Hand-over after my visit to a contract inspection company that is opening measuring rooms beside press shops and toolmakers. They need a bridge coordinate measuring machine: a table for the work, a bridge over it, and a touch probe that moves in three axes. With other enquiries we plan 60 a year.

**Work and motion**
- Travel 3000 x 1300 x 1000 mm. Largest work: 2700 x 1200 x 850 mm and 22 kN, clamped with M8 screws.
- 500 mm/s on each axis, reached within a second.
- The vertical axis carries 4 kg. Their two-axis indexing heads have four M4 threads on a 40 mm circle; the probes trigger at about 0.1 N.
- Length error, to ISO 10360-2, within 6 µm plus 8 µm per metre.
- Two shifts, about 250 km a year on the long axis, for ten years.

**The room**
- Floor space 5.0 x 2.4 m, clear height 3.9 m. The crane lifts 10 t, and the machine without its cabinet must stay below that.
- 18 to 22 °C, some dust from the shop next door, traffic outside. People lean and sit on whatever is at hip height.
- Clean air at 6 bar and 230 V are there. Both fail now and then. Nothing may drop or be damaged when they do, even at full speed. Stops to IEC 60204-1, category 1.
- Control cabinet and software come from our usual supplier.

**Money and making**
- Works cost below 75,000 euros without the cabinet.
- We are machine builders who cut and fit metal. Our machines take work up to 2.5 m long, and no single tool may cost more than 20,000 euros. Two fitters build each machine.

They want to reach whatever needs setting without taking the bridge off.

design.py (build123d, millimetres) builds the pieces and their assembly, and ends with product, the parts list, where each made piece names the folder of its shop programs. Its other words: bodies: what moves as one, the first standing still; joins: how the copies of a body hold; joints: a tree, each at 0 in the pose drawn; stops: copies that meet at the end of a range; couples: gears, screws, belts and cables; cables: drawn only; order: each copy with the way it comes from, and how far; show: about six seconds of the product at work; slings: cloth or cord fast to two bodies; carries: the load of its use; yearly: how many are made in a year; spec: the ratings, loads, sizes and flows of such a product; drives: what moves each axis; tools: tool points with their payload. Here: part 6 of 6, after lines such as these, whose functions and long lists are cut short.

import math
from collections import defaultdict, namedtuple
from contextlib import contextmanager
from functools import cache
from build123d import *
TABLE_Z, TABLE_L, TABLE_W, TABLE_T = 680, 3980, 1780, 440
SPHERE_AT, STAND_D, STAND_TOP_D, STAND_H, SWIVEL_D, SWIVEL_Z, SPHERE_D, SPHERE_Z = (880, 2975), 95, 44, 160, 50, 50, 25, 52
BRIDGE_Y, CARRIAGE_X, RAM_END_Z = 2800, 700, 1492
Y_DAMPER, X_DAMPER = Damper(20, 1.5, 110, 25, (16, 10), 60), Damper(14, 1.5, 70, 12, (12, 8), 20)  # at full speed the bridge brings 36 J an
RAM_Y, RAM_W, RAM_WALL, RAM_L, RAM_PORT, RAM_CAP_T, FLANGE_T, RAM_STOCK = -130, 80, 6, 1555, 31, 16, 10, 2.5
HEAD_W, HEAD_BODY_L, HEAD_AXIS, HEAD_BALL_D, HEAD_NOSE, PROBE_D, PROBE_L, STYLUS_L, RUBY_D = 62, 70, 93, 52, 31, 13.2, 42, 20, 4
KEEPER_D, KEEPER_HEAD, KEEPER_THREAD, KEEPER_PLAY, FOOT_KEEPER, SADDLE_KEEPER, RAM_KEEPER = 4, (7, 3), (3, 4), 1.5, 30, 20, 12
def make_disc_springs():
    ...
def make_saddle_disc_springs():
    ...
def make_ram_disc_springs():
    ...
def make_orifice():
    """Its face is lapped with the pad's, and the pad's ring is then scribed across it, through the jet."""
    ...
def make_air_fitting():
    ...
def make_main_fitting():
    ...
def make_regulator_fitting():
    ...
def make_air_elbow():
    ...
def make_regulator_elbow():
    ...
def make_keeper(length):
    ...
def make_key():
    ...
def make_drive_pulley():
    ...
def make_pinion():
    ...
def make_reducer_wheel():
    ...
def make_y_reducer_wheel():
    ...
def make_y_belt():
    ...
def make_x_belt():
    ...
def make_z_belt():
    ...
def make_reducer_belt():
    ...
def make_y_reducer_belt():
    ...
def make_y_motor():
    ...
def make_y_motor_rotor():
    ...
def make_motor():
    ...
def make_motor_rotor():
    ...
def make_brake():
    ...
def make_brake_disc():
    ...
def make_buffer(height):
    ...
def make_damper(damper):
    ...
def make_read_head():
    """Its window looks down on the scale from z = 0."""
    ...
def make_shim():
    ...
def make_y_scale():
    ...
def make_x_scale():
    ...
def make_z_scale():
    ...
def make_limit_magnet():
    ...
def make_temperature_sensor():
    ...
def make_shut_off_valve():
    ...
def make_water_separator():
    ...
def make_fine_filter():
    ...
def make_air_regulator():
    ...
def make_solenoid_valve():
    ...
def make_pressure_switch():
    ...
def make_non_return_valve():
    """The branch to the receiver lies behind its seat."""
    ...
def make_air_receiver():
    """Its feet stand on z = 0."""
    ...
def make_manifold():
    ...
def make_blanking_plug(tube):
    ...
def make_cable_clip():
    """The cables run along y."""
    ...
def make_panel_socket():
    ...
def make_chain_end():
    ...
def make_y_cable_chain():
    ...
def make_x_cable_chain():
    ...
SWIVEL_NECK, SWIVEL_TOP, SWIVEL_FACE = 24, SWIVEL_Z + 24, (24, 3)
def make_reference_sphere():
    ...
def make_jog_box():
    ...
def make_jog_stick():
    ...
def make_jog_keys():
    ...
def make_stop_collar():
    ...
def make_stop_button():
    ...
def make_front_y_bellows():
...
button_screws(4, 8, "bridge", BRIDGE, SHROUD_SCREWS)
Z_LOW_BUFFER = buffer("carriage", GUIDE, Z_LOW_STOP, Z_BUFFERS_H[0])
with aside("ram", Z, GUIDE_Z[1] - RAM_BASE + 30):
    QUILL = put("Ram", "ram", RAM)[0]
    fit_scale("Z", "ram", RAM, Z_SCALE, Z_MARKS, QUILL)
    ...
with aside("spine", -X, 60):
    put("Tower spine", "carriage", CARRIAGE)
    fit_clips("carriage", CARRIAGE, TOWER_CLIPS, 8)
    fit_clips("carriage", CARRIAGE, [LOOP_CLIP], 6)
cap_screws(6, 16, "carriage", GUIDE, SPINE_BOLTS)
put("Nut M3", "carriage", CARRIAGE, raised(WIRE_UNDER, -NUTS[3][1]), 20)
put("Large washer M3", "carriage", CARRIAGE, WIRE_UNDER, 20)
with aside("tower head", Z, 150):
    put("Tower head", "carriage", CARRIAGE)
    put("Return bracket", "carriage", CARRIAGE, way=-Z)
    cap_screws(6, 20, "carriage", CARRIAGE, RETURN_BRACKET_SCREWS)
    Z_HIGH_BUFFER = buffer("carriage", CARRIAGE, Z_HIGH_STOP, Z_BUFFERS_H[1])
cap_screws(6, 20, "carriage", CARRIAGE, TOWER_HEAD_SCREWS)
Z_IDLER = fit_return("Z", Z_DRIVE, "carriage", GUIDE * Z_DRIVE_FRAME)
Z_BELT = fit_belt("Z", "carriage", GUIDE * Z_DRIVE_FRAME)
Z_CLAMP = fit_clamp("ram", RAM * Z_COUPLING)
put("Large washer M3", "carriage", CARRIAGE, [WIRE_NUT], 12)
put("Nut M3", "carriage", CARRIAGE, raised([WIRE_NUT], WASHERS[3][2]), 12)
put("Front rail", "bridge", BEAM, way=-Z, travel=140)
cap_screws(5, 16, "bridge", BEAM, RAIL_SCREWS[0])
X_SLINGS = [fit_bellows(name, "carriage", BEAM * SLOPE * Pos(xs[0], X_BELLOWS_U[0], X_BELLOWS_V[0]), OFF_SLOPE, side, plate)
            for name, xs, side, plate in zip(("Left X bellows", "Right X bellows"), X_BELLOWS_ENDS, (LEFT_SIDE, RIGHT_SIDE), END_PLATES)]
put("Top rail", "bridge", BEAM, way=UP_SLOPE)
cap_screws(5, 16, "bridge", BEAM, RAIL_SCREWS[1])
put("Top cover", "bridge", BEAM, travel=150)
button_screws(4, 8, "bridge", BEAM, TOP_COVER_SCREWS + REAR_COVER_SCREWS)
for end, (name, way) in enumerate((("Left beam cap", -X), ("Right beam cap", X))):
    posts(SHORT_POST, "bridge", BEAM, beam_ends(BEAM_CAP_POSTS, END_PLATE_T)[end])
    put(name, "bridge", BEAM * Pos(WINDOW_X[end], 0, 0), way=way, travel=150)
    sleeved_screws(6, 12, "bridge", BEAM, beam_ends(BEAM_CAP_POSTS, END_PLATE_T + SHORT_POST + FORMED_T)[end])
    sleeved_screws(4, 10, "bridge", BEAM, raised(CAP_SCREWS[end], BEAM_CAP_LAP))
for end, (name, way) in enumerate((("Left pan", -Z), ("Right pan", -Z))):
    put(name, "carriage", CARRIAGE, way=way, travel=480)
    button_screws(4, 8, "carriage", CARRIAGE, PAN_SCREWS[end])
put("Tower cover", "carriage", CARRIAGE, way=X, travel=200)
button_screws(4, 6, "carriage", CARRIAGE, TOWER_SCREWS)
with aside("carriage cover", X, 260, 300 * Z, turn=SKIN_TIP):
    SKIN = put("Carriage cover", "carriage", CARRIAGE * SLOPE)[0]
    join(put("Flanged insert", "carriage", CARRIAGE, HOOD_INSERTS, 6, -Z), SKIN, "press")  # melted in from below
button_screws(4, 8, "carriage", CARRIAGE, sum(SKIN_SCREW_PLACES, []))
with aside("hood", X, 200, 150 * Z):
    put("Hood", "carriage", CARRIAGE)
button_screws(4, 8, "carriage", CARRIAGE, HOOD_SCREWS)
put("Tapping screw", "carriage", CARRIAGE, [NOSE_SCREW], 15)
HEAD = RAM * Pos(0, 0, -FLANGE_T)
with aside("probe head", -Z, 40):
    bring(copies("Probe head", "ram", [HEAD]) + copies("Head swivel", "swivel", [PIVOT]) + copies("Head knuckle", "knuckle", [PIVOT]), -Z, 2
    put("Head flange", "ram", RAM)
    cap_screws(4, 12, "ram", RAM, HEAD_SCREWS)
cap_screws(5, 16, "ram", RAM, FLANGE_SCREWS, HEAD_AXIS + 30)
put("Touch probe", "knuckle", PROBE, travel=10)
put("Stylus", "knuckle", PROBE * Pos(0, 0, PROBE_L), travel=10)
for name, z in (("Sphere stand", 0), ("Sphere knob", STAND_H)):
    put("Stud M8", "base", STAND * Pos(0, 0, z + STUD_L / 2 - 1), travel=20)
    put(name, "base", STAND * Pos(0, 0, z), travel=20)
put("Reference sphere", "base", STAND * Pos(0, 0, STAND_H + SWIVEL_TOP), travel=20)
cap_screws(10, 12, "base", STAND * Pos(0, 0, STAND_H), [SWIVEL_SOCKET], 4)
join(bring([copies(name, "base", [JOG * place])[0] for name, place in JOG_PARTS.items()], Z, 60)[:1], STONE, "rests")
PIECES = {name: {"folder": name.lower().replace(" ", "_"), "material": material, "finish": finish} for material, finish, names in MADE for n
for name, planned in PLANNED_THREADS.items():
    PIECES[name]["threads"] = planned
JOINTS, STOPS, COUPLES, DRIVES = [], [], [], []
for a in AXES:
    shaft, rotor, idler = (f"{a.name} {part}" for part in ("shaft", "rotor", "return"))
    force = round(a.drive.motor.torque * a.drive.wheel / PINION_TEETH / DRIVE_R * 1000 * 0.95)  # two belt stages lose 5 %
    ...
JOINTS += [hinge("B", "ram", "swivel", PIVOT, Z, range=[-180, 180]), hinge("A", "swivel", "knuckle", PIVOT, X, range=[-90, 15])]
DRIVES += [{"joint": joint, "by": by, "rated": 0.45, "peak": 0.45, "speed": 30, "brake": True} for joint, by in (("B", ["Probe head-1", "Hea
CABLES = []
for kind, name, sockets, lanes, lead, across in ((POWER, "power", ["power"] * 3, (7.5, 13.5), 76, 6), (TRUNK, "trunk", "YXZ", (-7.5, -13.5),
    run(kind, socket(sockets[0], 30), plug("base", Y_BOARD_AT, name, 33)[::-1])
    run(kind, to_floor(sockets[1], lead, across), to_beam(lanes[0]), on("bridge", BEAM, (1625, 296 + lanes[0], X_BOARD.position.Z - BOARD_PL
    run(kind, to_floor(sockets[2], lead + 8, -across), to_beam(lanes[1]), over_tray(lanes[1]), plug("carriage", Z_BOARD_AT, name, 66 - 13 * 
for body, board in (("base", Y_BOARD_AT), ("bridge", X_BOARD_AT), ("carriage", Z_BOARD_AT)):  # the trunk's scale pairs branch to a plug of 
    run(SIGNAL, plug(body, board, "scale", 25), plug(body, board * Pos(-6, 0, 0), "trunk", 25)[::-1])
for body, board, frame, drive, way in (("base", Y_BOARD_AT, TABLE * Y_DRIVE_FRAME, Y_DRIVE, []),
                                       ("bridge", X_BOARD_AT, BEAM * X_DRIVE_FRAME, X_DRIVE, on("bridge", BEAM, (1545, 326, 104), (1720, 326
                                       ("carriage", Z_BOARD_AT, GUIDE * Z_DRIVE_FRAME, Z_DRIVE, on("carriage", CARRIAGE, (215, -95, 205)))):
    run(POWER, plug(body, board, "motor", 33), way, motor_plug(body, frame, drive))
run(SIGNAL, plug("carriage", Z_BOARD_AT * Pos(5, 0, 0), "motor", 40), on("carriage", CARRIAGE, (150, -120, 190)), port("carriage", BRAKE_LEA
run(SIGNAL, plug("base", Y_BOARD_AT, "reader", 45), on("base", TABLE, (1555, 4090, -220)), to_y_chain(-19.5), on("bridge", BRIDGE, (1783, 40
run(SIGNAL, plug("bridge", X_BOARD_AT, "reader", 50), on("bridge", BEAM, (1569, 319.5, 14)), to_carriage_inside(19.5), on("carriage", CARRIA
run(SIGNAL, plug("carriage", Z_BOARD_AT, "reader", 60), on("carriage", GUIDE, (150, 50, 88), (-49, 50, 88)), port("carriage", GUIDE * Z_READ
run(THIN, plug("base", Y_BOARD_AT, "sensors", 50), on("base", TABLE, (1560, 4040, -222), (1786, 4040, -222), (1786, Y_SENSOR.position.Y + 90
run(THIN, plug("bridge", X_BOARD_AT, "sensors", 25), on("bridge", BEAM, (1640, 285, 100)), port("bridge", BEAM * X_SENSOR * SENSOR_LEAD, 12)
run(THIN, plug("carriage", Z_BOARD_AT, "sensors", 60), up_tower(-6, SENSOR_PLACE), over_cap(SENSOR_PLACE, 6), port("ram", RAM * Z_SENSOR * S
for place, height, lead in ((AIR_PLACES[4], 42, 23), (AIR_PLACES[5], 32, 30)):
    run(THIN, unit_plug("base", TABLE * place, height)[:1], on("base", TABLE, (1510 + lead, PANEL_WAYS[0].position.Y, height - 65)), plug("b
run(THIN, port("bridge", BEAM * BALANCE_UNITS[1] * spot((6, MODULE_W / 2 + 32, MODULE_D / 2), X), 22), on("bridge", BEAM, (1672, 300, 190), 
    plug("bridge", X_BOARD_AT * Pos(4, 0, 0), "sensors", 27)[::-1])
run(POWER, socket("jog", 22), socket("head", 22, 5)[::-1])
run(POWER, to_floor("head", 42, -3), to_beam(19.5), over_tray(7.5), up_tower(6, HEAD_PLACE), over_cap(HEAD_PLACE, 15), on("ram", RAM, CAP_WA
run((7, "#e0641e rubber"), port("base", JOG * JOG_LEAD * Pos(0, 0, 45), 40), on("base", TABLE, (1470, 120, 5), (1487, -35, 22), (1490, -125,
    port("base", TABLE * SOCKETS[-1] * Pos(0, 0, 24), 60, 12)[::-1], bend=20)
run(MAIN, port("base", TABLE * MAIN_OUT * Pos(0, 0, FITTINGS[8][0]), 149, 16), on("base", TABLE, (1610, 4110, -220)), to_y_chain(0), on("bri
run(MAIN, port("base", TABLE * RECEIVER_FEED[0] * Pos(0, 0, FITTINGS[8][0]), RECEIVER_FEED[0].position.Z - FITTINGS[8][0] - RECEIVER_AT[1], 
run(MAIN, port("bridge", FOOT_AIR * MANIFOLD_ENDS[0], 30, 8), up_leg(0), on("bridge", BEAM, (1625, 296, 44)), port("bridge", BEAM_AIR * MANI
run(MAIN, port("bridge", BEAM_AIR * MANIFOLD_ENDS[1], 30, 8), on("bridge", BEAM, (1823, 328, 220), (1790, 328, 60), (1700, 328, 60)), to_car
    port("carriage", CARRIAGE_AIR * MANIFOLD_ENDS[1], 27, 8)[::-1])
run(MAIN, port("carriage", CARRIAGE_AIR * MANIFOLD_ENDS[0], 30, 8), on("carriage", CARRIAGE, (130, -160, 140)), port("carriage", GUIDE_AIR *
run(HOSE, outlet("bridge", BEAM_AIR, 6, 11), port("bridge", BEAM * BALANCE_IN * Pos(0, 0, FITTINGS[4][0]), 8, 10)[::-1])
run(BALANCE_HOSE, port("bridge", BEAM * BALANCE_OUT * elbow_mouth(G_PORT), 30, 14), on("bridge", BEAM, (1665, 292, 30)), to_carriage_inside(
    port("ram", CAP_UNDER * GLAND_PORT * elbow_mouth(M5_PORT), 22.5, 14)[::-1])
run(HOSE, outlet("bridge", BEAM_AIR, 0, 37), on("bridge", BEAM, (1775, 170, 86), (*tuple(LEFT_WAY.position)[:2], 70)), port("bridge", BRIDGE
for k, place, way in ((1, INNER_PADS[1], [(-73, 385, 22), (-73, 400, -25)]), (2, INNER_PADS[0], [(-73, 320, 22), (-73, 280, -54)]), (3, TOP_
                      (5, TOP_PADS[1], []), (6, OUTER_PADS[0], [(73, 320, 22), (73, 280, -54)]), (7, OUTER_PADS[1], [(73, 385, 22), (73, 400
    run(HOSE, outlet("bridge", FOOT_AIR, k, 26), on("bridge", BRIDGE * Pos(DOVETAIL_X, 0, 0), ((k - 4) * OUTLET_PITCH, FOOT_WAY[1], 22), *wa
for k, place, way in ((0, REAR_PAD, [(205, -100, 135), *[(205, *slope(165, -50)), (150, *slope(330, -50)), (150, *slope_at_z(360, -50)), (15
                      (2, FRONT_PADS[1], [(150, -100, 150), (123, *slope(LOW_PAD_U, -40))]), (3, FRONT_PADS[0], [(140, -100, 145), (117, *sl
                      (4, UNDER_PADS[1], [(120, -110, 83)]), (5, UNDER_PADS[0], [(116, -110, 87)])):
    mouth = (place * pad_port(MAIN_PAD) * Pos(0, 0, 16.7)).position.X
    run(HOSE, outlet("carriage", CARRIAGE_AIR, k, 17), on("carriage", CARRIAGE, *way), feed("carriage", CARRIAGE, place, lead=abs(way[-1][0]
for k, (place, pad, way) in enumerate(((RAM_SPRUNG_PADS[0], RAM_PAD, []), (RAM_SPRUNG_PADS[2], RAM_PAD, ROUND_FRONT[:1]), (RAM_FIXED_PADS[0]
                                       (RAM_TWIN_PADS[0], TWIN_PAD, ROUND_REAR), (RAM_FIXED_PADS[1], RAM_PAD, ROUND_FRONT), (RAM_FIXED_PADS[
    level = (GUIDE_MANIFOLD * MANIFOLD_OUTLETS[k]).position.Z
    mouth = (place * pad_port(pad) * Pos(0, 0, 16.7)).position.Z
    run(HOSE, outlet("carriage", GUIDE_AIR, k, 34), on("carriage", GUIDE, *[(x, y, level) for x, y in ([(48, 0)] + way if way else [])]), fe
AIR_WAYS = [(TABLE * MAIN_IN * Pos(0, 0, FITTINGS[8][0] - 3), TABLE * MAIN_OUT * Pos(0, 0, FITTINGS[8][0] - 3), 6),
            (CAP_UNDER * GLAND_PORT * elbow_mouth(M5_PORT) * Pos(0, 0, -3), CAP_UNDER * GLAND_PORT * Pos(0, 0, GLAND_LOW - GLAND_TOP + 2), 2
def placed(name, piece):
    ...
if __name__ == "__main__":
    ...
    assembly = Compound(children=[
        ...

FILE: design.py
        *placed("Button screw M4x6", make_button_screw(4, 6)),  # Button screw M4x6
        *placed("Button screw M4x10", make_button_screw(4, 10)),  # Button screw M4x10
        *placed("Button screw M4x8", make_button_screw(4, 8)),  # Button screw M4x8
        *placed("Cap screw M5x25", make_cap_screw(5, 25)),  # Cap screw M5x25
        *placed("Cap screw M5x12", make_cap_screw(5, 12)),  # Cap screw M5x12
        *placed("Cap screw M3x25", make_cap_screw(3, 25)),  # Cap screw M3x25
        *placed("Cap screw M4x20", make_cap_screw(4, 20)),  # Cap screw M4x20
        *placed("Cap screw M8x60", make_cap_screw(8, 60)),  # Cap screw M8x60
        *placed("Cap screw M3x30", make_cap_screw(3, 30)),  # Cap screw M3x30
        *placed("Cap screw M6x20", make_cap_screw(6, 20)),  # Cap screw M6x20
        *placed("Cap screw M5x20", make_cap_screw(5, 20)),  # Cap screw M5x20
        *placed("Cap screw M6x16", make_cap_screw(6, 16)),  # Cap screw M6x16
        *placed("Nut M3", make_nut(3)),  # Nut M3
        *placed("Cap screw M4x12", make_cap_screw(4, 12)),  # Cap screw M4x12
        *placed("Cap screw M10x12", make_cap_screw(10, 12)),  # Cap screw M10x12
        *placed("Stand-off M6x45", make_stand_off(6, 45)),  # Stand-off M6x45
        *placed("Stand-off M6x20", make_stand_off(6, 20)),  # Stand-off M6x20
        *placed("Stand-off M3x8", make_stand_off(3, 8)),  # Stand-off M3x8
        *placed("Stand-off M6x100", make_stand_off(6, 100)),  # Stand-off M6x100
        *placed("Stand-off M6x60", make_stand_off(6, 60)),  # Stand-off M6x60
        *placed("Large washer M3", make_washer(3)),  # Large washer M3
        *placed("Shim", make_shim()),  # Shim
        *placed("Keeper 4x30", make_keeper(FOOT_KEEPER)),  # Keeper 4x30
        *placed("Keeper 4x20", make_keeper(SADDLE_KEEPER)),  # Keeper 4x20
        *placed("Keeper 4x12", make_keeper(RAM_KEEPER)),  # Keeper 4x12
        *placed("Damper M20", make_damper(Y_DAMPER)),  # Damper M20
        *placed("Damper M14", make_damper(X_DAMPER)),  # Damper M14
        *placed("North limit magnet", make_limit_magnet()),  # North limit magnet
        *placed("South limit magnet", make_limit_magnet()),  # South limit magnet
        *placed("Non-return valve", make_non_return_valve()),  # Non-return valve
        *placed("Air receiver", make_air_receiver()),  # Air receiver
        *placed("Stand-off M6x70", make_stand_off(6, 70)),  # Stand-off M6x70
        *placed("Key", make_key()),  # Key
        *placed("Orifice", make_orifice()),  # Orifice
        *placed("Air fitting", make_air_fitting()),  # Air fitting
        *placed("Main fitting", make_main_fitting()),  # Main fitting
        *placed("Regulator fitting", make_regulator_fitting()),  # Regulator fitting
        *placed("Air elbow", make_air_elbow()),  # Air elbow
        *placed("Regulator elbow", make_regulator_elbow()),  # Regulator elbow
        *placed("Blanking plug 4", make_blanking_plug(4)),  # Blanking plug 4
        *placed("Blanking plug 8", make_blanking_plug(8)),  # Blanking plug 8
        *placed("Disc springs", make_disc_springs()),  # Disc springs
        *placed("Saddle disc springs", make_saddle_disc_springs()),  # Saddle disc springs
        *placed("Ram disc springs", make_ram_disc_springs()),  # Ram disc springs
        *placed("Buffer 20x10", make_buffer(10)),  # Buffer 20x10
        *placed("Buffer 20x20", make_buffer(20)),  # Buffer 20x20
        *placed("Panel grommet", make_panel_grommet()),  # Panel grommet
        *placed("Tray grommet", make_tray_grommet()),  # Tray grommet
        *placed("Cable clip", make_cable_clip()),  # Cable clip
        *placed("Sleeve M4", make_sleeve(4)),  # Sleeve M4
        *placed("Sleeve M6", make_sleeve(6)),  # Sleeve M6
        *placed("Flanged insert", make_flanged_insert()),  # Flanged insert
        *placed("Y motor", make_y_motor()),  # Y motor
        *placed("Y motor rotor", make_y_motor_rotor()),  # Y motor rotor
        *placed("Motor", make_motor()),  # Motor
        *placed("Motor rotor", make_motor_rotor()),  # Motor rotor
        *placed("Brake", make_brake()),  # Brake
        *placed("Brake disc", make_brake_disc()),  # Brake disc
        *placed("Drive pulley", make_drive_pulley()),  # Drive pulley
        *placed("Pinion", make_pinion()),  # Pinion
        *placed("Reducer wheel", make_reducer_wheel()),  # Reducer wheel
        *placed("Y reducer wheel", make_y_reducer_wheel()),  # Y reducer wheel
        *placed("X belt", make_x_belt()),  # X belt
        *placed("Y belt", make_y_belt()),  # Y belt
        *placed("Z belt", make_z_belt()),  # Z belt
        *placed("Reducer belt", make_reducer_belt()),  # Reducer belt
        *placed("Y reducer belt", make_y_reducer_belt()),  # Y reducer belt
        *placed("X scale", make_x_scale()),  # X scale
        *placed("Y scale", make_y_scale()),  # Y scale
        *placed("Z scale", make_z_scale()),  # Z scale
        *placed("Read head", make_read_head()),  # Read head
        *placed("Temperature sensor", make_temperature_sensor()),  # Temperature sensor
        *placed("Shut-off valve", make_shut_off_valve()),  # Shut-off valve
        *placed("Water separator", make_water_separator()),  # Water separator
        *placed("Fine filter", make_fine_filter()),  # Fine filter
        *placed("Air regulator", make_air_regulator()),  # Air regulator
        *placed("Solenoid valve", make_solenoid_valve()),  # Solenoid valve
        *placed("Pressure switch", make_pressure_switch()),  # Pressure switch
        *placed("Manifold", make_manifold()),  # Manifold
        *placed("Panel socket", make_panel_socket()),  # Panel socket
        *placed("Y cable chain", make_y_cable_chain()),  # Y cable chain
        *placed("X cable chain", make_x_cable_chain()),  # X cable chain
        *placed("Chain end", make_chain_end()),  # Chain end
        *placed("Front Y bellows", make_front_y_bellows()),  # Front Y bellows
        *placed("Rear Y bellows", make_rear_y_bellows()),  # Rear Y bellows
        *placed("Left X bellows", make_left_x_bellows()),  # Left X bellows
        *placed("Right X bellows", make_right_x_bellows()),  # Right X bellows
        *placed("Probe head", make_probe_head()),  # Probe head
        *placed("Head swivel", make_head_swivel()),  # Head swivel
        *placed("Head knuckle", make_head_knuckle()),  # Head knuckle
        *placed("Touch probe", make_touch_probe()),  # Touch probe
        *placed("Stylus", make_stylus()),  # Stylus
        *placed("Reference sphere", make_reference_sphere()),  # Reference sphere
        *placed("Jog box", make_jog_box()),  # Jog box
        *placed("Jog stick", make_jog_stick()),  # Jog stick
        *placed("Jog keys", make_jog_keys()),  # Jog keys
        *placed("Stop collar", make_stop_collar()),  # Stop collar
        *placed("Stop button", make_stop_button()),  # Stop button
    ])

product = {
    "name": "Bridge coordinate measuring machine 30.13.10",
    "yearly": 60,
    "pieces": PIECES,
    "bodies": dict(BODIES),
    "joins": JOINS,
    "joints": JOINTS,
    "stops": STOPS,
    "couples": COUPLES,
    "slings": [[copy, "base", "bridge"] for copy in Y_SLINGS + [Y_LINKS]] + [[copy, "bridge", "carriage"] for copy in X_SLINGS + [X_LINKS]],
    "drives": DRIVES,
    "tools": [{"on": "Head flange-1", "at": list(HEAD.position), "payload_kg": 4}],

    # Supply rails, all from the control cabinet through the sockets on the service panel:
    #   48 V, 4.5 A rated and 9 A peak (Y), 2.3 and 7 A (X, Z): one current-limited servo amplifier for each motor, by the power socket and its power cable to its axis board
    #   24 V, 1.5 A: the axis boards by the X, Y and Z sockets and their trunk cables, each board with its fuse; the air valve (0.13 A), the Z brake (0.42 A), three relays (0.02 A each) and the jog box
    #   5 V, 0.15 A: made on each axis board for its read head
    #   12 V, 1.5 A: the head controller, by the head socket and the head cable through both chains and the ram
    #   Mains and its fuses stay in the cabinet. The power socket's earth pole bonds the panel; an earth core in each power cable and motor lead bonds the motor's case.
    #   That core and all screens meet on each board's earth plane, whose plated holes and steel stand-offs bond panel, beam and carriage; the Z sensor's lead bonds the ram.
    # Drivers and inputs:
    #   X, Y and Z motors and tachometers: amplifiers; power and trunk cables, axis board and its relay, motor lead
    #   Z brake: a relay output that drops with the amplifiers; Z power cable, Z board, brake lead
    #   read heads: scale counters with terminated RS-422 inputs for A, B and the reference mark, and two end switch inputs; screened twisted pairs in reader lead and trunk cable
    #   Pt100 sensors of table, beam and ram: four-wire temperature inputs; trunk cables, axis board, sensor lead
    #   air valve: an output; both pressure switches: inputs in the stop loop; Y and X trunk cables
    #   head motors, head locks and touch probe: head controller and probe interface; head cable
    #   joystick, keys and stop button: the jog box's lead, its socket, and a link to the head socket's spare poles
    # Stop loop (button, pressure switches, end switches), category 1 of IEC 60204-1:
    #   the amplifiers brake at peak force, Y in 74 mm and X in 36; after 0.3 s the safety relay cuts the 48 V, the Z brake and the RUN line of the trunk cables
    #   without RUN, so also when mains or a cable fail, each board's relay lays its motor across 2.2 ohms: from full speed that alone stops Y in 150 mm (8.3 A, 470 N at first) and X in 130
    "cables": CABLES,
    "order": STEPS[0],
    "carries": [{"on": [STONE], "newtons": 22000}],
    "show": [{"move": {"A": -90, "Z": 100}, "seconds": 3},
             {"move": {"X": SPHERE_AT[0] - CARRIAGE_X, "Y": SPHERE_AT[1] - BRIDGE_Y - RAM_Y}, "seconds": 1},
             {"move": {"Z": TABLE_Z + STAND_H + SWIVEL_TOP + SPHERE_Z + (SPHERE_D + RUBY_D) / 2 + STYLUS_L + PROBE_L + HEAD_NOSE + HEAD_AXIS + FLANGE_T - RAM_END_Z + 0.1}, "seconds": 1.3},
             {"move": {"Z": 0}, "seconds": 1.2},
             {"move": {"Y": -1250, "X": -450, "A": -45, "B": 90}, "seconds": 3.7},
             {"move": {"Z": -560}, "seconds": 1.7},
             {"move": {"X": 300}, "seconds": 2},
             {"move": {"X": 0, "Y": 0, "Z": 0, "A": 0, "B": 0}, "seconds": 3.1}],
    "spec": {"grams": 8700000,  # an estimate: 8330 kg of granite, the moving frame and the supports
             "mates": [["Table insert-1", "M8"]],
             "flows": [{"of": "air", "bar": 6, "in": list(inlet.position), "out": list(outlet.position), "bore": bore} for inlet, outlet, bore in AIR_WAYS]},
}
